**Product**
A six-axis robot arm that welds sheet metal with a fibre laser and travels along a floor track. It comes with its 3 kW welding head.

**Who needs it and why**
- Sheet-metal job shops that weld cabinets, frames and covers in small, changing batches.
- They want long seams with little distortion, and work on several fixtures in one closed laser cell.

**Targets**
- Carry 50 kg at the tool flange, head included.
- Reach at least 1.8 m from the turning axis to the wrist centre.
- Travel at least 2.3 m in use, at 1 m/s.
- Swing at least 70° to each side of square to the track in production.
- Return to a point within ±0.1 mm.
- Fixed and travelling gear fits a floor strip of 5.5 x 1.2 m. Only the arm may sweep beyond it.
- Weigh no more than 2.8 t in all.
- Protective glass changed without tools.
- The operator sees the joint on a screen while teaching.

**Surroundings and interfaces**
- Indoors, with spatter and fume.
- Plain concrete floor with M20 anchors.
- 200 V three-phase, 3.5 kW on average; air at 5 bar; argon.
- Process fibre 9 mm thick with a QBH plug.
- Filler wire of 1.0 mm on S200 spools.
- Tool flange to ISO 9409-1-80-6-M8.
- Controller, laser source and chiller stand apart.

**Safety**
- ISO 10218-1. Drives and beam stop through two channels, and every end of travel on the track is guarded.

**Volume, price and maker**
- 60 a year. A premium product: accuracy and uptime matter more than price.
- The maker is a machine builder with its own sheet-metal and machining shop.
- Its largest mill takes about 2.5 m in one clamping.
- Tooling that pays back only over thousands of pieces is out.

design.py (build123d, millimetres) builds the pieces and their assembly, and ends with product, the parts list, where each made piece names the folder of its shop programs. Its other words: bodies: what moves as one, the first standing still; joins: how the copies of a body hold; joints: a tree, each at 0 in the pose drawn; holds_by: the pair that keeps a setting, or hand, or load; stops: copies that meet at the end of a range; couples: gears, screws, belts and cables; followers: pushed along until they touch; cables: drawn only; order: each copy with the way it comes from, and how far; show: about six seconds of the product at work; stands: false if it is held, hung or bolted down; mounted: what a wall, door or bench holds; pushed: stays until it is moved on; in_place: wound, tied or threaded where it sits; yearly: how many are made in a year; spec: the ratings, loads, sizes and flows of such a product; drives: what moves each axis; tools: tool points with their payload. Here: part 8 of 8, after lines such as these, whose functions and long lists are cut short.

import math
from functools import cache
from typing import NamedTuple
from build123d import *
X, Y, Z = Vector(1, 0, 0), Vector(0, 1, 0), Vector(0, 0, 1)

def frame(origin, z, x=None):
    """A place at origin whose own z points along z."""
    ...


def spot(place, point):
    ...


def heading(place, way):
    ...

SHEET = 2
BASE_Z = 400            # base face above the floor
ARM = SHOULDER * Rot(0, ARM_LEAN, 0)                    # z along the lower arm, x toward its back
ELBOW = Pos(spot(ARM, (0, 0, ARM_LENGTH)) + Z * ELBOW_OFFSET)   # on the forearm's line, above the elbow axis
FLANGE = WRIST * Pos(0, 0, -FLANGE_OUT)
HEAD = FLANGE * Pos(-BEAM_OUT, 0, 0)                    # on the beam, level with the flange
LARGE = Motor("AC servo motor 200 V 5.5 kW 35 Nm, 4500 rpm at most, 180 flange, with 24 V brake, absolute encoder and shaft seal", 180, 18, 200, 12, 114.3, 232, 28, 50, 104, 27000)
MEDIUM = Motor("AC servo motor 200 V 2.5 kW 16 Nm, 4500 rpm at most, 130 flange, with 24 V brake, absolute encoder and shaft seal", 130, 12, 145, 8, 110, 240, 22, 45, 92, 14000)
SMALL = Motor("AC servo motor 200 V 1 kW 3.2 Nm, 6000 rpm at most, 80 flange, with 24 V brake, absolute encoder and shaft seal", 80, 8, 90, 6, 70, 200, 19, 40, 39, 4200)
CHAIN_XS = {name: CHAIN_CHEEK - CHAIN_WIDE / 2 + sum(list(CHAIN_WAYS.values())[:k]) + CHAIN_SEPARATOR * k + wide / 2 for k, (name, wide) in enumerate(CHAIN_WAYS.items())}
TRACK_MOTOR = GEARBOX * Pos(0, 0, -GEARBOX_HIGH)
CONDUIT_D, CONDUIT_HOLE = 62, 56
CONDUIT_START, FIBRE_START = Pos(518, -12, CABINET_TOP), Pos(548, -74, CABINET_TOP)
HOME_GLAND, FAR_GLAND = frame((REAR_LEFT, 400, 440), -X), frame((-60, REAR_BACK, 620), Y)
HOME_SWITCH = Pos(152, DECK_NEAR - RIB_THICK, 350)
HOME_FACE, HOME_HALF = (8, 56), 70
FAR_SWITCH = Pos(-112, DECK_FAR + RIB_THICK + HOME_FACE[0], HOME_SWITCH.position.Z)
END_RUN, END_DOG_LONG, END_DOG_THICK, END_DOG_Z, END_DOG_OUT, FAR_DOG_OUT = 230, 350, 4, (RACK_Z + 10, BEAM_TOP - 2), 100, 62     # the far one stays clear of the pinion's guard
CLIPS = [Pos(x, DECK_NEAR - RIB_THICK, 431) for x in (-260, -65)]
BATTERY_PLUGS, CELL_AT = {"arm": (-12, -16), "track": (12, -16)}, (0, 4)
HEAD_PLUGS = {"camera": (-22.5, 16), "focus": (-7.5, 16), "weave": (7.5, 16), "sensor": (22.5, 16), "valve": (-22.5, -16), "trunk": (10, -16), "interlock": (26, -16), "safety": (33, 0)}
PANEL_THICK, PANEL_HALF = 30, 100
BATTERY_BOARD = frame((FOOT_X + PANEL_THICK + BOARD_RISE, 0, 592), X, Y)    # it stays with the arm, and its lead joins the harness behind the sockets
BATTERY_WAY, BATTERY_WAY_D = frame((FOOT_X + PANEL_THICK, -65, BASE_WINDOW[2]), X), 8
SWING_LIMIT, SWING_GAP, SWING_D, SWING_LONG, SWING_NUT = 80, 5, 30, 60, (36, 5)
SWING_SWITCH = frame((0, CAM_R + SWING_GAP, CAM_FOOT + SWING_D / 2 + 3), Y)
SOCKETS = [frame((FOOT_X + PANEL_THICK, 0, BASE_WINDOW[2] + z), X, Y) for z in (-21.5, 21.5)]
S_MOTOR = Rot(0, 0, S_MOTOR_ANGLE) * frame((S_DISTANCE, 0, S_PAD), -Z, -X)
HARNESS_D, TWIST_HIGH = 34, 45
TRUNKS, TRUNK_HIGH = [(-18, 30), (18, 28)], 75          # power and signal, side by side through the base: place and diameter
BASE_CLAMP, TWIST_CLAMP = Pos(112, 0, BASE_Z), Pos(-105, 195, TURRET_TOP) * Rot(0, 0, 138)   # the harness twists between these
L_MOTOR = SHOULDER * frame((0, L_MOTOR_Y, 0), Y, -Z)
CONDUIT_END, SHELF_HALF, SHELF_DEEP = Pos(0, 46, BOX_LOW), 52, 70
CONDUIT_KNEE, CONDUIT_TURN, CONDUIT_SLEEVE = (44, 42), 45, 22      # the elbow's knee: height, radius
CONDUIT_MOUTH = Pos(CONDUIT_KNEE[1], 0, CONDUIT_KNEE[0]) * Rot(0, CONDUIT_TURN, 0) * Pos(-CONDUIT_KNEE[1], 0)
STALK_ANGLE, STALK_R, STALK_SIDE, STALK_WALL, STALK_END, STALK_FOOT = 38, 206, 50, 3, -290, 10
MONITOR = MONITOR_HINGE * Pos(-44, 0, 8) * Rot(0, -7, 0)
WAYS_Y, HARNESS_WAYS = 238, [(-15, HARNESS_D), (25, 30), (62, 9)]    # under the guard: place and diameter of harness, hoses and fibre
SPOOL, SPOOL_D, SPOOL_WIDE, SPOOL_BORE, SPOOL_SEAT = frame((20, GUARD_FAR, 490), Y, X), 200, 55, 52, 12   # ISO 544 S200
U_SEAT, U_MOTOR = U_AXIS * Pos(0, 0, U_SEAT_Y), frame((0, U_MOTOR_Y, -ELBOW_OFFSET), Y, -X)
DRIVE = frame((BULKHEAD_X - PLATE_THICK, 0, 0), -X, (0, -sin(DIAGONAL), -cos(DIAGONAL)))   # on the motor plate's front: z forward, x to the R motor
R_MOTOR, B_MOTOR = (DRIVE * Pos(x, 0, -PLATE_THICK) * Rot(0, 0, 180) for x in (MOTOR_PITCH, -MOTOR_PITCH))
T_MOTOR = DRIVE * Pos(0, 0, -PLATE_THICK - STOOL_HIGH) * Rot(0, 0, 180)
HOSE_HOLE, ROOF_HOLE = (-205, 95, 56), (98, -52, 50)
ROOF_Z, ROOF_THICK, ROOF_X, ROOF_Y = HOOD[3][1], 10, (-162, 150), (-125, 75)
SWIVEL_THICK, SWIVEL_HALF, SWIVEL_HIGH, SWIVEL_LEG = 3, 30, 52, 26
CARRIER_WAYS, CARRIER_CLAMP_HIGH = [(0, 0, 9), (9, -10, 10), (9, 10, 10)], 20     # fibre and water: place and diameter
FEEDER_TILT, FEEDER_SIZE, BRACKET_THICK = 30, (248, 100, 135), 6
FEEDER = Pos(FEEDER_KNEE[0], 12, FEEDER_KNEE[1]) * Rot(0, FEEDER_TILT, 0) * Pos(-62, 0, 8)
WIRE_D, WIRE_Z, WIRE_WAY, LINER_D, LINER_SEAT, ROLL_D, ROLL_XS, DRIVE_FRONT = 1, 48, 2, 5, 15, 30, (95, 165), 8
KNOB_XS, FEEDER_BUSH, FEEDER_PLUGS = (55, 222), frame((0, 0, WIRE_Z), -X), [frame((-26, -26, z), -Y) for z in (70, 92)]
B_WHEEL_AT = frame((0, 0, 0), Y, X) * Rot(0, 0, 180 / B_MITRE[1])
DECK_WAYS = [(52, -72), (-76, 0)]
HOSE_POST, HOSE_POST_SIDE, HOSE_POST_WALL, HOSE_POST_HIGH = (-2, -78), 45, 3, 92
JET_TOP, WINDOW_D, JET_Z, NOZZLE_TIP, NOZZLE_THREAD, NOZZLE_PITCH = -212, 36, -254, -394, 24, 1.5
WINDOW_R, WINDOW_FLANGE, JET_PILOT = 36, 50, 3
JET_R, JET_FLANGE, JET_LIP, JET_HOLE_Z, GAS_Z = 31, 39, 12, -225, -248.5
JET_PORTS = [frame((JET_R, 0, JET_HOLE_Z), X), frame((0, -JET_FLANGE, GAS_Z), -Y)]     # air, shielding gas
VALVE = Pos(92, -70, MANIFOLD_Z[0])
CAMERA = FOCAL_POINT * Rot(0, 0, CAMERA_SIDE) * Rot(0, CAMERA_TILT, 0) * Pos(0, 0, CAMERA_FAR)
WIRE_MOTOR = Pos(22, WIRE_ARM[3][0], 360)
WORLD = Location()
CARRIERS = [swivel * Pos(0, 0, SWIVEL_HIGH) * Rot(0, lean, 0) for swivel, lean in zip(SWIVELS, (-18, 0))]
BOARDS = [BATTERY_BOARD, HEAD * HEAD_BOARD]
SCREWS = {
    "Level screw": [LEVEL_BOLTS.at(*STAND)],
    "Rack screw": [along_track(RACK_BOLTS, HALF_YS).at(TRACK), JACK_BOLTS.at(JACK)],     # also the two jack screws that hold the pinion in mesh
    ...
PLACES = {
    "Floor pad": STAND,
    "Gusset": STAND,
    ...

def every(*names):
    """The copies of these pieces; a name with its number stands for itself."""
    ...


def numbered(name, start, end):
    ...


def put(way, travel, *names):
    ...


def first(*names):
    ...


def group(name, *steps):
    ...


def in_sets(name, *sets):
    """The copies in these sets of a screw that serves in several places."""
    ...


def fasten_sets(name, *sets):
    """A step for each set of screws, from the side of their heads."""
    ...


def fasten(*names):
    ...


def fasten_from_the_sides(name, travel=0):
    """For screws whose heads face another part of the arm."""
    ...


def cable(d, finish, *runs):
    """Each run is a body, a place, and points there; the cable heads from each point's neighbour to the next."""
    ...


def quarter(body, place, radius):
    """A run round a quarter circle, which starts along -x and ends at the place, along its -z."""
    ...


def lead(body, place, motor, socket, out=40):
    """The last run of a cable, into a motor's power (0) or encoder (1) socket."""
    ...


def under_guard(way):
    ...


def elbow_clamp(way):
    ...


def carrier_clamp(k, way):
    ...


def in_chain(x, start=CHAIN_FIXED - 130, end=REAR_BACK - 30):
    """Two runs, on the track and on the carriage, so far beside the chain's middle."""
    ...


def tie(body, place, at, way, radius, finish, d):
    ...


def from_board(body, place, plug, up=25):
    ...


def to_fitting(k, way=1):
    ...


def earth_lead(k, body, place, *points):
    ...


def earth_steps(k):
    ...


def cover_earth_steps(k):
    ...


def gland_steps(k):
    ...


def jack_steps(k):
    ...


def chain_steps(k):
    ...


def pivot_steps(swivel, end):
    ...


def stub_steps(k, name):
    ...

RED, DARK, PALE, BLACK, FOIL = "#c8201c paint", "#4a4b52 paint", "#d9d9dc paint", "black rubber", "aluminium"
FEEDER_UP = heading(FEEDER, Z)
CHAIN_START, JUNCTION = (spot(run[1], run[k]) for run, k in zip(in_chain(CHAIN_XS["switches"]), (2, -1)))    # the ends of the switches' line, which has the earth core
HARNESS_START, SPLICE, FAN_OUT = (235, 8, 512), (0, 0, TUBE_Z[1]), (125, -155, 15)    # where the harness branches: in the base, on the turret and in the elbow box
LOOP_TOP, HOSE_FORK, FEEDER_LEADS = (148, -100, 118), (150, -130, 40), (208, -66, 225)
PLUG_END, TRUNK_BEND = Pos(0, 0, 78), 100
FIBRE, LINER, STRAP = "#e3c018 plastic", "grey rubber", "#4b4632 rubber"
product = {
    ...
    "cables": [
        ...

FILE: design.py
        cable(7, BLACK, ("carriage", HOME_SWITCH, (-HOME_HALF, -20, 6), (-88, -16, 20), (-135, -8, 62)), ("carriage", CLIPS[1], (24, -8, 0), (0, -8, 0), (-24, -8, 0), (-100, -8, -9)), ("carriage", CLIPS[0], (24, -8, 0), (0, -8, 0), (-24, -8, 0)),
              ("carriage", WORLD, (-441, -324, 417), (-472, -313, 414), (-485, -281, 411), (-478, 280, 412), (-503, 377, 434)), ("carriage", HOME_GLAND, (0, 0, 38), (0, 0, 12), (0, 0, -25)),
              ("carriage", WORLD, (-300, 450, 479), (-191, 660, 600), (-150, 799, 740), (-1, 822, 784), JUNCTION)),
        cable(7, BLACK, ("carriage", FAR_SWITCH, (-HOME_HALF, -20, 6), (-75, -18, 7)), ("carriage", WORLD, (-222, 920, 369), (-226, 929, 394), (-198, 929, 421), (-105, 925, 428), (-18, 923, 509), (-15, 951, 583), (-47, 949, 611)), ("carriage", FAR_GLAND, (0, 0, 34), (0, 0, 12), (0, 0, -20)), ("carriage", WORLD, (-40, 826, 659), (18, 829, 741), JUNCTION)),
        cable(5, BLACK, ("carriage", SWING_SWITCH, (25, 0, SWING_LONG + 7), (45, 0, SWING_LONG + 7)), ("carriage", WORLD, (142, 302, 636), (232, 303, 601), (330, 370, 600), (375, 480, 610), (340, 590, 625), (110, 720, 790), JUNCTION)),
        # from the battery into the arm's harness, and to the track's encoder
        cable(5, BLACK, from_board("carriage", BATTERY_BOARD, BATTERY_PLUGS["arm"]), ("carriage", WORLD, (370, -32, 568), (390, -68, 529)), ("carriage", BATTERY_WAY, (0, 0, 18), (0, 0, 0), (0, 0, -PANEL_THICK - 10)), ("carriage", WORLD, (244, -61, 494), HARNESS_START)),
        cable(5, BLACK, from_board("carriage", BATTERY_BOARD, BATTERY_PLUGS["track"]), ("carriage", WORLD, (390, 51, 557), (415, 200, 565), (400, 440, 560), (370, 520, 580), (295, 580, 645), (60, 544, 740), (2, 536, 748)), lead("carriage", TRACK_MOTOR, MEDIUM, 1)),
        # earth, to the chain, the power plug and the harness
        earth_lead(0, "track", WORLD, (215, 2972, 125), *[(234, y, 96) for y in (2920, 2840, 2000, 1160, 1080)], (232, 1010, 130), (236, 989, 205), (205, 985, 262), (90, 1001, 270), CHAIN_START),
        earth_lead(1, "carriage", WORLD, (415, 255, 460), (450, 150, 480), *[spot(SOCKETS[0] * PLUG_END, (20, 0, z)) for z in (32, 0)]),
        earth_lead(2, "turret", WORLD, (-38, -45, 805), (-14, -14, 800), SPLICE),
        earth_lead(3, "lower arm", ARM, (-38, WAYS_Y + 4, 520), (HARNESS_WAYS[0][0], WAYS_Y, 570)),
        earth_lead(4, "elbow", ELBOW, (-20, -190, 15), FAN_OUT),
        earth_lead(5, "carriage", WORLD, (330, 300, 560), (445, 150, 492), *[spot(SOCKETS[0] * PLUG_END, (20, 0, z)) for z in (32, 0)]),
        earth_lead(6, "carriage", WORLD, (432, 810, 617), (300, 850, 760), (200, 845, 812), (91, 836, 808), JUNCTION),
        earth_lead(7, "turret", WORLD, (40, -28, 1012), (-10, -22, 900), SPLICE),
        earth_lead(8, "elbow", ELBOW, (122, 100, 70), (128, -60, 58), FAN_OUT),
        earth_lead(9, "turret", WORLD, (-330, -140, 880), (-130, -80, 830), (-30, -20, 815), SPLICE),
        # the arm's own harness: through the base and the hollow S reducer, round the shoulder, under the guard and into the elbow box
        *[cable(d, BLACK, ("carriage", socket, (0, 0, 0), (0, 0, -12)), ("carriage", WORLD, between), ("carriage", BASE_CLAMP, (14, y, TRUNK_HIGH)), quarter("carriage", frame((0, y, BASE_Z + TRUNK_HIGH + TRUNK_BEND), -Z, X), TRUNK_BEND),
                ("turret", WORLD, (0, y, 640), (0, y, SPLICE[2]))) for socket, (y, d), between in zip(SOCKETS, TRUNKS, ((215, -12, 470), (215, 10, 497)))],
        cable(HARNESS_D, BLACK, ("turret", WORLD, SPLICE, (-5, 16, 830), (-26, 78, 858), (-62, 152, 818)), ("turret", TWIST_CLAMP, (-18, 0, TWIST_HIGH), (0, 0, TWIST_HIGH), (18, 0, TWIST_HIGH)), ("turret", WORLD, (-195, 245, 810), (-290, 250, 850)),
              ("lower arm", ARM, (-20, 245, 40), *under_guard(0), (-22, 248, 783), (-27, 284, 826)),
              ("elbow", ELBOW, (-29, 490, -199), (18, 475, -58), (19, 230, -77)), elbow_clamp(0), ("elbow", ELBOW, (24, 71, -80), (74, -14, -56), (91, -75, -17), (108, -105, 47), LOOP_TOP)),
        *[cable(24, BLACK, ("elbow", ELBOW, LOOP_TOP, *[(x, y + side, z) for x, y, z in ((200, -112, 89), (232, -112, 14), (226, -112, -50), (190, -116, -80), (148, -124, -66), (130, -140, -24))], FAN_OUT)) for side in (-12, 12)],
        *[cable(d, BLACK, ("turret", WORLD, SPLICE, (-30, -25, 830), (-75, -120, z - 30), (-75, -190, z)), lead("turret", S_MOTOR, LARGE, k)) for k, d, z in ((0, 14, 925), (1, 7, 970))],
        *[cable(d, BLACK, ("turret", WORLD, SPLICE, (-40, -20, 830), (-110, -90, 920), (-135, y + 20, 1010)), lead("turret", L_MOTOR, LARGE, k)) for k, d, y in ((0, 14, -200), (1, 7, -244))],
        *[cable(d, BLACK, ("elbow", ELBOW, FAN_OUT, (170, y, -30), (200, y, -95), (166, y, -166), (120, y, -248), (75, y - 8, -312), (45, y - 35 - 30 * k, -368)), lead("elbow", ELBOW * U_MOTOR, MEDIUM, k, 25)) for k, d, y in ((0, 12, -150), (1, 7, -164))],
        *[cable(d, BLACK, ("elbow", ELBOW, FAN_OUT, (95, -150, 25)), lead("elbow", ELBOW * place, SMALL, k, 35)) for place in (R_MOTOR, B_MOTOR, T_MOTOR) for k, d in ((0, 9), (1, 6))],
        *[cable(d, BLACK, ("elbow", ELBOW * FEEDER * plug, (0, 0, 18), (0, 0, 26)), ("elbow", ELBOW, over, FEEDER_LEADS)) for plug, d, over in zip(FEEDER_PLUGS, (10, 7), ((210, -66, 265), (218, -70, 280)))],
        cable(18, BLACK, ("elbow", ELBOW, FEEDER_LEADS, (222, -60, 180), (266, -52, 144), (306, -50, 80), (311, -50, 19), (279, -50, -34), (230, -55, -44), (165, -90, -20), FAN_OUT)),
        cable(10, BLACK, ("turret", MONITOR, (-7, -95, -40), (4, -100, -62)), ("turret", WORLD, (-246, -326, 1208), (-206, -304, 1188), (-150, -298, 1210), (-129, -262, 1242), (-147, -109, 1203), (-129, -11, 1129), (-99, 12, 981), (-27, 1, 849), SPLICE)),
        # corrugated conduit with water, gas and the head's wires, which go on beside the harness
        cable(36, BLACK, *in_chain(CHAIN_XS["hoses"]), ("carriage", WORLD, (169, 746, 761), (297, 605, 698), (435, 486, 589), (517, 297, 599)), quarter("carriage", CONDUIT_START * frame((0, 0, 10), -Z, Y), 120)),
        cable(CONDUIT_D, "black plastic", ("carriage", CONDUIT_START, (0, 0, 10), (6, 0, 120), (2, 0, 290)), ("carriage", WORLD, (445, 0, 1115)),
              ("turret", WORLD, (335, 15, 1190), (210, 30, 1216), (108, 42, 1205)), ("turret", CONDUIT_END * CONDUIT_MOUTH, (0, 0, CONDUIT_SLEEVE + 4), (0, 0, 4))),
        cable(30, BLACK, ("turret", CONDUIT_END, (0, 0, 10), (0, 0, -80)), ("turret", WORLD, (10, 75, 880), (0, 180, 805), (-110, 285, 790), (-260, 285, 850)), ("lower arm", ARM, (25, 262, 40), *under_guard(1), (23, 248, 805), (16, 280, 846)),
              ("elbow", ELBOW, (5, 449, -196), (45, 437, -93), (61, 270, -74)), elbow_clamp(1), ("elbow", ELBOW, (62, 66, -88), (92, 12, -84), (143, -43, -38), HOSE_FORK, (13, -199, 87), (-30, *HOSE_HOLE[:2]), (-135, *HOSE_HOLE[:2]))),
        # the process fibre, on a radius of 100 at least
        cable(9, FIBRE, *in_chain(CHAIN_XS["fibre"]), ("carriage", WORLD, (197, 768, 766), (248, 681, 741), (405, 609, 632), (499, 526, 537), (529, 337, 483), (525, 111, 426), (538, -12, 466), (546, -65, 539)), ("carriage", FIBRE_START, (0, 0, -20), (0, 0, 0), (0, 0, 20)),
              ("carriage", WORLD, (556, -67, 824), (552, -26, 978), (472, -10, 1138)), ("turret", WORLD, (348, 8, 1222), (212, 24, 1251), (92, 30, 1238), (-18, 17, 1170), (-62, 22, 1071), (-62, 90, 881), (-140, 182, 816), (-240, 271, 876)),
              ("lower arm", ARM, (66, 302, 42), *under_guard(2), (45, 260, 782), (16, 319, 838)), ("elbow", ELBOW, (1, 512, -241), (21, 565, -170), (52, 552, -80), (96, 455, -19), (95, 236, -78)), elbow_clamp(2),
              ("elbow", ELBOW, (97, 39, -75), (112, -29, -27), (123, -61, 59), (*ROOF_HOLE[:2], ROOF_Z + 4), (31, -52, 264)), carrier_clamp(0, 0)),
        *[cable(10, finish, ("elbow", ELBOW, HOSE_FORK, (128, y - 10, 105), (ROOF_HOLE[0] + 6, y, ROOF_Z + 4)), ("elbow", CARRIERS[0], (26, y - ROOF_HOLE[1], 20)), carrier_clamp(0, way)) for finish, y, way in ((BLACK, -64, 1), ("red rubber", -40, 2))],   # water
        cable(9, FIBRE, carrier_clamp(1, 0), ("head", CARRIERS[1], (0, 0, 60))),
        cable(12, FIBRE, ("head", CARRIERS[1], (0, 0, 60), (0, 0, 18 - SWIVEL_HIGH))),
        # the two foil-wrapped loops
        cable(52, FOIL, ("elbow", CARRIERS[0], (0, 0, 120), (0, 0, 160)), ("elbow", ELBOW, (-112, -45, 487), (-225, -35, 570), (-375, -25, 645)),
              ("head", HEAD, (425, -10, 850), (255, 0, 822), (122, 0, 735), (32, 0, 610)), ("head", CARRIERS[1], (0, 0, 150), (0, 0, 120))),
        cable(48, FOIL, ("elbow", ELBOW, (-135, *HOSE_HOLE[:2]), (-200, -203, 92), (-275, -175, 72), (-345, -155, 68), (-410, -140, 118), (-465, -130, 215)),
              ("head", HEAD, (465, -122, 480), (385, -115, 514), (255, -105, 526), (135, -95, 514), (48, -85, 455), (2, -78, 370), (*HOSE_POST, 314))),
        # in the head
        cable(10, BLACK, from_board("head", BOARDS[1], HEAD_PLUGS["trunk"], 60), ("head", HEAD, (*HOSE_POST, 180), (*HOSE_POST, 314))),
        cable(6, BLACK, from_board("head", BOARDS[1], HEAD_PLUGS["safety"], 60), ("head", HEAD, (HOSE_POST[0] + 9, HOSE_POST[1], 180), (HOSE_POST[0] + 9, HOSE_POST[1], 314))),
        cable(4, BLACK, from_board("head", BOARDS[1], HEAD_PLUGS["interlock"], 60), ("head", HEAD, (HOSE_POST[0] - 9, HOSE_POST[1], 180), (HOSE_POST[0] - 9, HOSE_POST[1], 310), (-9, -66, 328), (-4, -45, 330), (0, -19, 328))),   # to the collimator's fibre socket
        cable(5, BLACK, from_board("head", BOARDS[1], HEAD_PLUGS["focus"], 18), ("head", HEAD, (0, -62, 30), (25, -50, 18), (36, -36, 24), (36, -36, 40))),
        cable(5, BLACK, from_board("head", BOARDS[1], HEAD_PLUGS["weave"], 18), ("head", HEAD, (15, -70, 30), (44, -70, 14), (46, -70, -20), (42, -48, -50), (22, -23, -54))),
        cable(5, "grey rubber", from_board("head", BOARDS[1], HEAD_PLUGS["sensor"], 18), ("head", HEAD, (28, -66, 34), (52, -65, 16), (56, -66, -20), (85, -76, -40)), ("flange", FLANGE, (-70, -78, -41), (-52, -78, -41))),
        cable(5, BLACK, from_board("head", BOARDS[1], HEAD_PLUGS["valve"], 22), ("head", HEAD, (-10, -72, 45), (45, -80, 25), (52, -79, -20), (66, -95, -85), (84, -104, -165)), ("head", HEAD * VALVE, (0, -30, -50), (0, -13, -50))),
        cable(6, "grey rubber", from_board("head", BOARDS[1], HEAD_PLUGS["camera"], 20), ("head", HEAD, (-62, -40, 36), (DECK_WAYS[1][0], -4, 14), (DECK_WAYS[1][0], -4, -22), (-72, 2, -52), (-112, 24, -60), (-152, 52, -58), (-174, 70, -80)), ("head", HEAD * CAMERA, (0, 8, 62), (0, 8, 40))),
        cable(6, "grey rubber", ("head", CARRIERS[1], (0, 0, 150), (-34, 6, 122)), ("head", HEAD * WIRE_MOTOR, (-4, -46, 130), (0, -12, 144), (0, 9, 122), (0, 9, 100))),
        cable(4, BLACK, ("head", HEAD * CAMERA, (0, -8, 40), (0, -8, 62)), ("head", HEAD, (-167, 84, -80), (-145, 66, -58), (-106, 36, -58), (-69, 11, -50), (DECK_WAYS[1][0], 5, -22), (DECK_WAYS[1][0], 5, 14), (-54, -30, 90), (-20, -70, 160), (*HOSE_POST, 200))),   # video, to the monitor
        *[cable(10, finish, carrier_clamp(1, way), ("head", CARRIERS[1], (*CARRIER_WAYS[way][:2], 18 - SWIVEL_HIGH))) for finish, way in ((BLACK, 1), ("red rubber", 2))],   # water, to the collimator and back
        cable(6, "grey rubber", ("head", HEAD, (*HOSE_POST, 200), (30, -80, 176), (76, -88, 170), (92, -106, 130), (76, -113, 84), (20, -111, 62), (-85, -111, 68), (-122, -74, 55), (-122, -58, -10), (-92, -62, -100), (-50, -84, -195), (-10, -92, -238)),
              to_fitting(1)),   # shielding gas
        cable(6, "blue plastic", ("head", HEAD, (*HOSE_POST, 200), (30, -84, 110), (58, -76, 20), (59, -73, -20), (76, -71, -42)), to_fitting(2)),   # air to the valve
        cable(6, "blue plastic", to_fitting(3, -1), ("head", HEAD * VALVE, (10, 10, 96), (11, 25, 80), (24, 27, 20), (26, 30, -40)), ("head", HEAD, (100, -14, JET_HOLE_Z + 6)), to_fitting(0)),   # and on to the cross jet
        # filler wire in its liner, on a radius of 100 at least; between the wire drive and the puller it lies in the tall loop
        cable(LINER_D, LINER, ("lower arm", ARM * SPOOL, (10 - SPOOL_D / 2, 0, 40), (10 - SPOOL_D / 2, -60, 42)), ("lower arm", ARM, (-51, 338, 705), (-14, 430, 828)), ("elbow", ELBOW, (-22, 629, -221), (-26, 672, -78), (12, 544, 53), (170, 352, 82)),
              ("elbow", ELBOW * FEEDER, (311, 283, 73), (417, 199, 66), (423, 95, 52), (349, 16, 50), (FEEDER_SIZE[0] + 15, 0, WIRE_Z), (FEEDER_SIZE[0] - SHEET - LINER_SEAT, 0, WIRE_Z))),
        cable(LINER_D, LINER, ("elbow", ELBOW * FEEDER, (DRIVE_FRONT + LINER_SEAT, 0, WIRE_Z), (-30, 0, WIRE_Z), (-85, 0, WIRE_Z)), ("elbow", ELBOW, (30, -6, 368), (-60, -30, 448), (-112, -45, 487))),
        cable(LINER_D, LINER, ("head", HEAD, (255, 0, 822), (122, 0, 735), (56, 48, 679), (28, 119, 584)), ("head", HEAD * WIRE_MOTOR, (0, 20, 115), (0, 20, 100 - LINER_SEAT))),
        cable(6, LINER, ("head", HEAD * WIRE_MOTOR, (0, 20, -50), (0, 20, -90)), ("head", HEAD, (11, 133, 40), (-7, 113, -68), (-22, 80, -132), (-25, 54, -177), (-25, 45, -207)), ("head", PLACES["Fitting"][4], (0, 0, 22), (0, 0, 5))),
        # straps that hold the fibre to the conduit, and ties round the U motor's leads and the loops' wrapping
        *[tie(body, WORLD, at, way, 38, STRAP, 6) for body, at, way in (("carriage", (513, -12, 1016), (-1, 0, 3)), ("turret", (337, 14, 1194), (-8, 1, 3)), ("turret", (112, 41, 1210), (-7, 1, -2)))],
        tie("elbow", ELBOW, (96, -160, -286), (-3, 0, -4), 14, "white plastic", 3),
        *[tie(body, place, at, way, radius, STRAP, 3) for body, place, at, way, radius in (("elbow", ELBOW, (-225, -35, 570), (-5, 0, 3), 27), ("head", HEAD, (255, 0, 822), (-5, 0, -2), 27), ("head", HEAD, (122, 0, 735), (-1, 0, -1), 27),
                                                                                          ("head", HEAD, (385, -115, 514), (-9, 1, 2), 25), ("head", HEAD, (135, -95, 514), (-9, 1, -3), 25), ("head", HEAD, (2, -78, 370), (-1, 0, -4), 25))],
    ],
    "order": [
        *first("Floor pad"), *put(Z, 20, "Sleeper"), *put(Z, 20, "Beam"), *put(Z, 320, "Gusset"),
        *[step for k in (1, 2) for step in put(X, 20, f"Rack ledge-{k}", f"Rail ledge-{k}") + put(-X, 20, f"Rail ledge-{k + 2}")],
        *put(-Y, 20, "Track end-1"), *put(Y, 20, "Track end-2"), *fasten("Level screw"), *earth_steps(0),
        *group("middle tray", first("Chain tray-3"), put(Z, 20, "Chain bracket-1"), chain_steps(0)),
        *put(Z, 300, "Chain tray-1", "Chain tray-2", "Chain tray-4", "Chain tray-5"), *put(Z, 300, "@middle tray"), *put(Z, 20, "Chain trough"), *fasten_sets("Tray screw", 0),
        *put(Z, 60, "End dog", "Far dog"), *[{"put": in_sets("End dog screw", k), "path": [tuple(bolts.way * (END_DOG_OUT + 20)), (0, 0, 200)]} for k, bolts in enumerate(SCREWS["End dog screw"])],
        *put(Z, 100, "Rack"), *fasten_sets("Rack screw", 0),
        *put(X, 30, "Rail-1"), *put(-X, 30, "Rail-2"), *fasten("Rail screw"), *put(-Y, 2400, "Guide block"),
        *put(Z, 20, "Beam cover"), *fasten("Beam cover screw"), *put(Y, 30, "Buffer-1"), *put(-Y, 30, "Buffer-2"),
        *group("carriage", first("Deck"), put(-Z, 20, "Skirt"), put(-Z, 130, "Near pinion guard", "Far pinion guard"), put(-Z, 50, "Pinion pan"), put(Z, 70, "End rib", "Middle rib"), put(Y, 20, "Far rib"), put(Z, 20, "Cabinet frame", "Vent frame", "Cleat", "Chain bracket-2", "Jack block", "Cover post"),
               put(-Y, 20, "Switch post"), put(-Z, 20, "Hem stay")),
        *put(Z, 200, "@carriage"), *put(-Z, 80, "Block shim"), *fasten("Block screw"),
        *group("track drive", first("Gearbox", "Gearbox output", "Gearbox input"), put(-Z, 40, "Track pinion"), put(-Z, 10, "Track pinion washer"), fasten("Track pinion screw")),
        *put(Z, 160, "@track drive"), *put(Z, 10, "Gearbox washer"), *fasten("Gearbox screw"), *jack_steps(1), *jack_steps(2), *put(Z, 60, "Track motor", "Track rotor"), *fasten("Track motor screw"),
        *put(-Y, 20, "Home switch-1", "Cable clip"), *put(Y, HOME_FACE[1] + 20, "Home switch-2"), *fasten("Home switch screw"), *chain_steps(1),
        *group("swing stop", first("Connector panel"), put(Z, 10, "Stop shelf"), put(Z, 10, "Stop block"), put(Z, 30, "Stop buffer"), put(Z, 30, "Stop lever"), put(Z, 50, "Stop pivot")),
        *group("base", first("Base"), put(X, 60, "@swing stop"), fasten("Panel screw"), put(X, 20, "Socket"), fasten("Socket screw"),
               put(X, 10, "Battery board spacer"), put(X, 20, "Battery board"), fasten("Battery board screw"), put(Y, 20, "Inner wall-1"), put(-Y, 20, "Inner wall-2"), fasten_sets("Front cabinet screw", 4, 5)),
        *put(Z, 10, "Base clamp"), *fasten("Base clamp screw"), *earth_steps(1), *put(Z, 30, "Base dowel"), *put(Z, 300, "@base"), *fasten("Base bolt"),
        *put(Z, 10, "S seal"), *put(Z, 60, "S reducer", "S carrier", "S wheel"), *fasten("S case screw"),
        *group("swing switch", first("Swing switch"), put(-Y, 60, "Swing switch nut-2")), *put(Y, 60, "@swing switch"), *put(-Y, 50, "Swing switch nut-1"),
        *group("conduit plate", first("Conduit plate"), put(-Z, 5, *numbered("Cabinet nut", 1, 4)), put(Z, 10, "Grommet-1")), *put(Z, 20, "@conduit plate"), *fasten_sets("Front cabinet screw", 3),
        *put(Z, 10, "Conduit flange-1"), *fasten("Cabinet conduit screw"),
        *group("turret", first("Turret"), put(-Z, 230, "Harness tube"), put(-Z, 20, "Tube seal"), put(-Z, 50, "Stop dog"), fasten("Stop dog screw")),
        *put(Z, 50, "S hub seal"), *put(Z, 200, "@turret"), *fasten("S output screw", "S grease plug"), *put(Z, 10, "Twist clamp"), *fasten("Turret clamp screw"), *earth_steps(2),
        *group("S drive", first("S motor", "S rotor"), put(-Z, 55, "S motor seal"), put(-Z, 50, "S pinion"), put(-Z, 10, "S pinion washer"), fasten("S pinion screw")),
        *put(Z, 110, "@S drive"), *fasten("S motor screw"),
        *put(Y, 40, "L seal"), *put(Y, 100, "L reducer", "L carrier", "L planet"), *fasten("L case screw"),
        *put(Y, 10, "L hub seal"), *put(Y, 40, "Lower arm"), *fasten("L output screw"),
        *group("L drive", first("L motor", "L rotor"), put(Y, 55, "L motor seal"), put(Y, 50, "L sun"), fasten("L sun screw")), *put(-Y, 100, "@L drive"), *fasten("L motor screw", "L grease plug"),
        *put(Z, 30, "Box rail", "Junction rail"), *fasten("Box rail screw"),
        *group("junction box", first("Turret box back"), cover_earth_steps(2), put(Y, 20, "Junction box", "Conduit shelf"), put(Z, 10, "Junction lid"), put(-Z, 5, *numbered("Cabinet nut", 5, 8)),
               put(Z, 10, "Conduit flange-2"), fasten("Turret conduit screw")),
        {"put": ["@junction box"], "path": [(0, 0, 50), (450, 0, 0)]}, *fasten_sets("Turret box screw", 2, 3), *put(Z, 40, "Conduit elbow"),
        *group("turret box", first("Turret box hood"), cover_earth_steps(4), put(-Y, 280, "Turret box wall"), put(Z, 80, "Turret box lid")), *put(-Y, 400, "@turret box"), *fasten_sets("Turret box screw", 0, 1),
        *group("front cabinet", first("Front cabinet"), cover_earth_steps(0)), {"put": ["@front cabinet"], "path": [(0, 0, 8), (420, 0, 0)]}, *fasten_sets("Front cabinet screw", 0, 1, 2),
        *group("U drive", first("U motor", "U rotor"), put(Y, 50, "U motor seal"), put(Y, 50, "U sun"), fasten("U sun screw")),
        *group("elbow", first("Elbow housing"), put(Y, 30, "U seal"), put(Y, 90, "U reducer", "U carrier", "U planet"), fasten("U case screw"), put(-Y, 140, "@U drive"), fasten("U motor screw", "U grease plug"), put(Y, 10, "U hub seal")),
        *put(-Y, 40, "@elbow"), *fasten("U output screw"), *put(Y, 50, "Shoulder cover", "Elbow cover"), *fasten("Hub cover screw"),
        *group("guard", first("Cable guard"), put(-Y, 5, "Guard nut", "Harness clamp-1", "Harness clamp-2"), fasten_sets("Harness clamp screw", 0), put(Y, 10, "Spool hub"), fasten("Spool hub screw"), put(Y, 60, "Wire spool"), put(Y, 20, "Spool cap")),
        *earth_steps(3), *put(Y, 10, "Guard post"), *put(Y, 100, "@guard"), *fasten("Guard screw", "Guard post screw"),
        *group("R shaft", first("R shaft"), put(heading(DRIVE, X), 8, "R back key"), put(X, 30, "R wheel"),
               put(-X, 370, "R bearing inner", "R bearing outer"), put(heading(DRIVE, X), 8, "R front key")),
        *group("B shaft", first("B shaft"), put(-X, 330, "Steady bush"), put(-X, 15, "Needle bearing-1"), put(X, 15, "Needle bearing-2"), put(-X, 40, "B front bearing inner", "B front bearing outer"), put(Y, 8, "B front key"), put(-X, 25, "B pinion"), fasten("B pinion screw")),
        *group("T shaft", first("T shaft"), put(-X, 25, "T thrust washer-1"), put(-X, 25, "T mitre-1"), put(-Y, 25, "T pin-1")),
        *stub_steps(1, "cross shaft"), *stub_steps(2, "lower shaft"),
        *group("B gear", first("B reducer", "B output", "B input"), put(-Y, 30, "B wheel"), put(heading(B_WHEEL_AT, X), 35, "B pin"), put(-Y, 80, "B seal")),
        *group("T gear", first("T reducer", "T output", "T input"), put(Z, 25, "T mitre-4"), put(-Y, 25, "T pin-4"), put(Z, 45, "T seal")),
        *group("bend", first("Bend housing"), put(-Z, 45, "@T gear"), fasten("T case screw"), put(-Y, 55, "@lower shaft"),
               put(-Z, 10, "Tool flange"), put(-Z, 25, "Tool dowel"), fasten("T output screw", "Bend grease plug"), put(Y, 12, "Bend dowel")),
        *group("R drive", first("R motor", "R rotor"), put(-X, 45, "Wrist motor seal-1"), put(-X, 40, "R pinion"), fasten("R set screw")),
        *group("B drive", first("B motor", "B rotor"), put(-X, 45, "Wrist motor seal-2"), put(-X, 40, "B motor gear"), put(-X, 10, "B motor gear washer"), fasten("B motor gear screw")),
        *group("B idler", first("B idler"), put(-X, 20, "B idler bearing")),
        *group("T drive", first("T motor", "T rotor"), put(-X, 45, "Wrist motor seal-3"), put(-X, 40, "Coupling"), fasten("T set screw"), put(-X, 70, "Motor stool"), put(-X, 20, "Wrist motor seal-4")),
        *group("wrist motors", first("Motor plate"), put(X, 80, "@R drive"), put(X, 60, "@B drive"), fasten("Wrist motor screw"), put(X, 30, "@T drive"), fasten("T motor screw"),
               put(-X, 10, "B idler washer"), put(-X, 40, "@B idler"), put(-X, 35, "B idler pin")),
        *group("wrist cap", first("Wrist cap"), put(X, 8, "Cap seal"), fasten("Cap grease plug")),

        *group("forearm", first("Forearm"), put(-X, 10, "R seal"), put(-X, 70, "R reducer", "R output", "R input"), fasten("R case screw"),
               put(X, 15, "Drive case"), fasten("Forearm screw"), put(X, 430, "@R shaft"), put(-X, 15, "Wrist base"), fasten_from_the_sides("R output screw"),
               put(-X, 720, "@B shaft"), put(X, 35, "B back bearing inner", "B back bearing outer"), put(Y, 8, "B back key"), put(X, 30, "B shaft gear"), put(Y, 125, "B gear screw"), fasten("Access plug", "Drain plug"),
               put(-X, 750, "@T shaft"), put(X, 30, "T thrust washer-2"), put(-Y, 18, "T clip"), put(-Y, 6, "T key"),
               put(-X, 15, "@wrist cap"), fasten("Cap screw"), put(-Y, 60, "@cross shaft"), put(Y, 80, "@B gear"), fasten("B case screw"),
               put(Y, 15, "Bend arm"), fasten("B output screw"), put(-Y, 230, "@bend"), fasten("Bend arm screw"),
               put(-Y, 40, "Nose bearing inner", "Nose bearing outer"), put(-Y, 40, "Keeper"), fasten("Keeper screw"), put(-Y, 50, "Belt case"), fasten("Belt case screw"),
               put(-Y, 45, "T pulley"), [{"put": every("T belt"), "in_place": "threaded"}], put(-Y, 15, "Pulley washer"), fasten("Pulley screw"),
               put(-Y, 40, "Idler hub", "Idler roller"), fasten("Idler screw"), put(-Y, 15, "Belt cover"), fasten("Belt cover screw"), put(-Z, 10, "T mark"), fasten_sets("B mark screw", 1),
               put(X, 25, "Plate dowel", "Case seal"), put(X, 70, "@wrist motors"), fasten("Motor plate screw")),
        *put(-X, 420, "@forearm"), *fasten_from_the_sides("Drive case screw", 110),
        *put(-Y, 30, "Forearm channel", "R mark", "B mark"), *fasten("Channel screw"), *fasten_sets("B mark screw", 0), *put(-X, 80, "Hose saddle"), *fasten("Saddle screw"),
        *earth_steps(4), *put(X, 30, "Stay"), *fasten("Stay front screw"), *put(Z, 300, "Hoop"), *fasten("Stay back screw"),
        *group("elbow box", first("Elbow box"), put(X, 10, "Elbow box rim"), cover_earth_steps(3), put(-Z, 5, "Harness clamp-3"), fasten_sets("Harness clamp screw", 1)), *put(X, 380, "@elbow box"), *fasten("Elbow box screw"),
        *put(Z, 10, "Roof plate"), *fasten("Roof screw"), *pivot_steps(0, "Roof"),
        *group("feeder", first("Feeder tray"), put(Y, 10, "Feeder side"), put(heading(FEEDER, -X), 10, "Grommet-2"), put(FEEDER_UP, 150, "Wire drive"), put(-FEEDER_UP, 10, "Feeder spacer"), put(-FEEDER_UP, 10, "Feeder bracket"), fasten("Feeder screw"), fasten_sets("Feeder cover screw", 1),
               put(FEEDER_UP, 150, "Feeder cover"), fasten_sets("Feeder cover screw", 0), put(FEEDER_UP, 15, "Knob")),
        *put(Z, 30, "@feeder"), *fasten("Feeder bracket screw"),
        *group("stalk", first("Stalk"), put(Y, 10, "Stalk foot"), put(-Y, 10, "Stalk cap"), put(Z, 10, "Monitor post")), *put(-Y, 30, "@stalk"), *fasten("Stalk screw"),
        *put(-X, 20, "Monitor mount"), *put(X, STALK_SIDE + 10, "Mount screw"), *put(heading(MONITOR, -X), 20, "Monitor", "Screen"), *fasten("Monitor screw"),
        *group("rear cabinet", first("Rear cabinet hood"), put(-X, 200, "Rear cabinet side"), put(X, 10, "Rear cabinet cheek"), put(Z, 10, "Rear cabinet top"), put(X, 360, "Rear cabinet wall"),
               put(Y, 10, "Rear cabinet back"), cover_earth_steps(1), gland_steps(0), gland_steps(1), put(-Z, 5, *numbered("Hatch nut", 3, 10))),
        *put(Z, 450, "@rear cabinet"), *fasten("Rear cabinet screw"), *put(Z, 10, "Rear cabinet lid"), *fasten_sets("Hatch screw", 1),
        *put(Z, 300, "Vent panel"), *fasten("Vent screw"),
        *put(-Z, 15, "Sensor case", "Sensor plunger"), *fasten_from_the_sides("Sensor screw", 92),
        *group("weave", first("Weave motor", "Weave rotor"), put(Z, 20, "Wedge")),
        *group("focus", first("Focus barrel", "Focus slide"), put(Z, 110, "Focus lens")),
        *group("nozzle", first("Nozzle"), put(Z, 150, "Gas sleeve")), *group("guide holder", first("Guide holder"), put(Z, 8, "Fitting-5")),
        *group("upper deck", first("Upper deck"), put(Z, 10, "Hose post")), *group("lower skin", first("Lower skin"), put(Z, 10, "Skin ledge"), put(Z, 20, "Skin strip"), put(Y, 5, *numbered("Hatch nut", 1, 2))),
        *group("tower", first("Tower"), put(-Y, 5, "Tower plate"), fasten_sets("Tower plate screw", 0)),
        *group("drawer", first("Window drawer"), put(Z, 10, "Window seal", "Drawer seal"), put(Z, 10, "Window")), *group("adapter", first("Adapter"), put(Z, 25, "Adapter dowel")),
        *group("head", first("Head block"), put(X, 12, "Bracket dowel"), put(X, 15, "Head bracket"), fasten("Bracket front screw"), put(Z, 12, "@adapter"), fasten("Bracket top screw"),
               put(Z, 15, "@weave"), fasten("Weave screw"), put(Z, 10, "Lower deck"), put(Z, 15, "@focus"), fasten("Focus screw"),
               put(Z, 10, "Head board spacer"), put(Z, 10, "Head board"), fasten("Head board screw"), put(Z, 10, "@upper deck"), put(Z, 10, "Collimator"), fasten("Collimator screw"),
               put(Z, 140, "@tower"), put(Z, 35, "Tower cap"), fasten("Tower screw"), put(Z, 25, "Hose collar"), pivot_steps(1, "Head"),
               put(Z, 10, "Wire arm"), fasten_sets("Wire arm screw", 0), put(Y, 10, "Wire puller"), fasten("Wire puller screw"),
               put(-Z, 10, "Window housing"), fasten("Window screw"), [{"put": ["@drawer"], "path": [(0, 0, -1.2), (0, -120, 0)]}], put(-Z, 23, "Drawer knob"), put(-Z, 10, "Cross jet"), fasten_sets("Jet screw", 0),
               put(-Z, 20, "@nozzle"), put(-Z, 25, "@guide holder"), fasten_sets("Jet screw", 1), put(-Z, 55, "Wire guide"), fasten_sets("Wire arm screw", 1), put(X, 8, "Fitting-1"), put(-Y, 8, "Fitting-2"),
               put(Y, 10, "Camera arm"), fasten("Camera arm screw"), put(heading(CAMERA, Y), 10, "Camera"), fasten("Camera screw"),
               put(-X, 220, "@lower skin"), [{"put": every("Upper skin"), "path": [(0, 0, 2), (-190, 0, 0)]}], fasten("Skin screw"), put(-Y, 5, "Hatch"), fasten_sets("Hatch screw", 0)),
        *put(-Z, 20, "@head"), *fasten_from_the_sides("Adapter screw"), *group("manifold", first("Manifold"), put(Z, 8, "Fitting-3", "Fitting-4")),
        *put(-Y, 70, "@manifold"), *fasten("Manifold screw"), *put(-Z, 10, "Valve"), *fasten("Valve screw"),
    ],
    "show": [
        {"move": {"track": 350, "S": -12, "L": 62, "U": 48, "B": 14}, "seconds": 1.6},
        {"move": {"R": 18, "B": 35, "T": -45, "focus": 6}, "seconds": 0.8},
        {"move": {"track": -450, "S": 6, "weave": 1440}, "seconds": 1.8, "steady": True},
        {"move": {"S": 24, "L": 70, "U": 62, "R": -20, "T": 45, "focus": -6, "weave": 2160}, "seconds": 1.2},
        {"move": {"track": 0, "S": 0, "L": 0, "U": 0, "R": 0, "B": 0, "T": 0, "focus": 0}, "seconds": 1.6},
    ],
    "stands": False,
    "mounted": every("Floor pad"),
    "spec": {"grams": 2415000, "volts": 200, "watts": 3500, "mates": [["Tool flange-1", "PCD 80"]], "flows": [
        {"of": "air", "bar": 5, "in": tuple(spot(HEAD * JET_PORTS[0], (0, 0, 12))), "out": tuple(spot(HEAD, (4 - WINDOW_R, 0, JET_TOP + 8))), "bore": 0.5},
        {"of": "argon", "bar": 0.5, "in": tuple(spot(HEAD * JET_PORTS[1], (0, 0, 12))), "out": tuple(spot(HEAD, (0, 0, NOZZLE_TIP + 3))), "bore": 0.8}]},
}
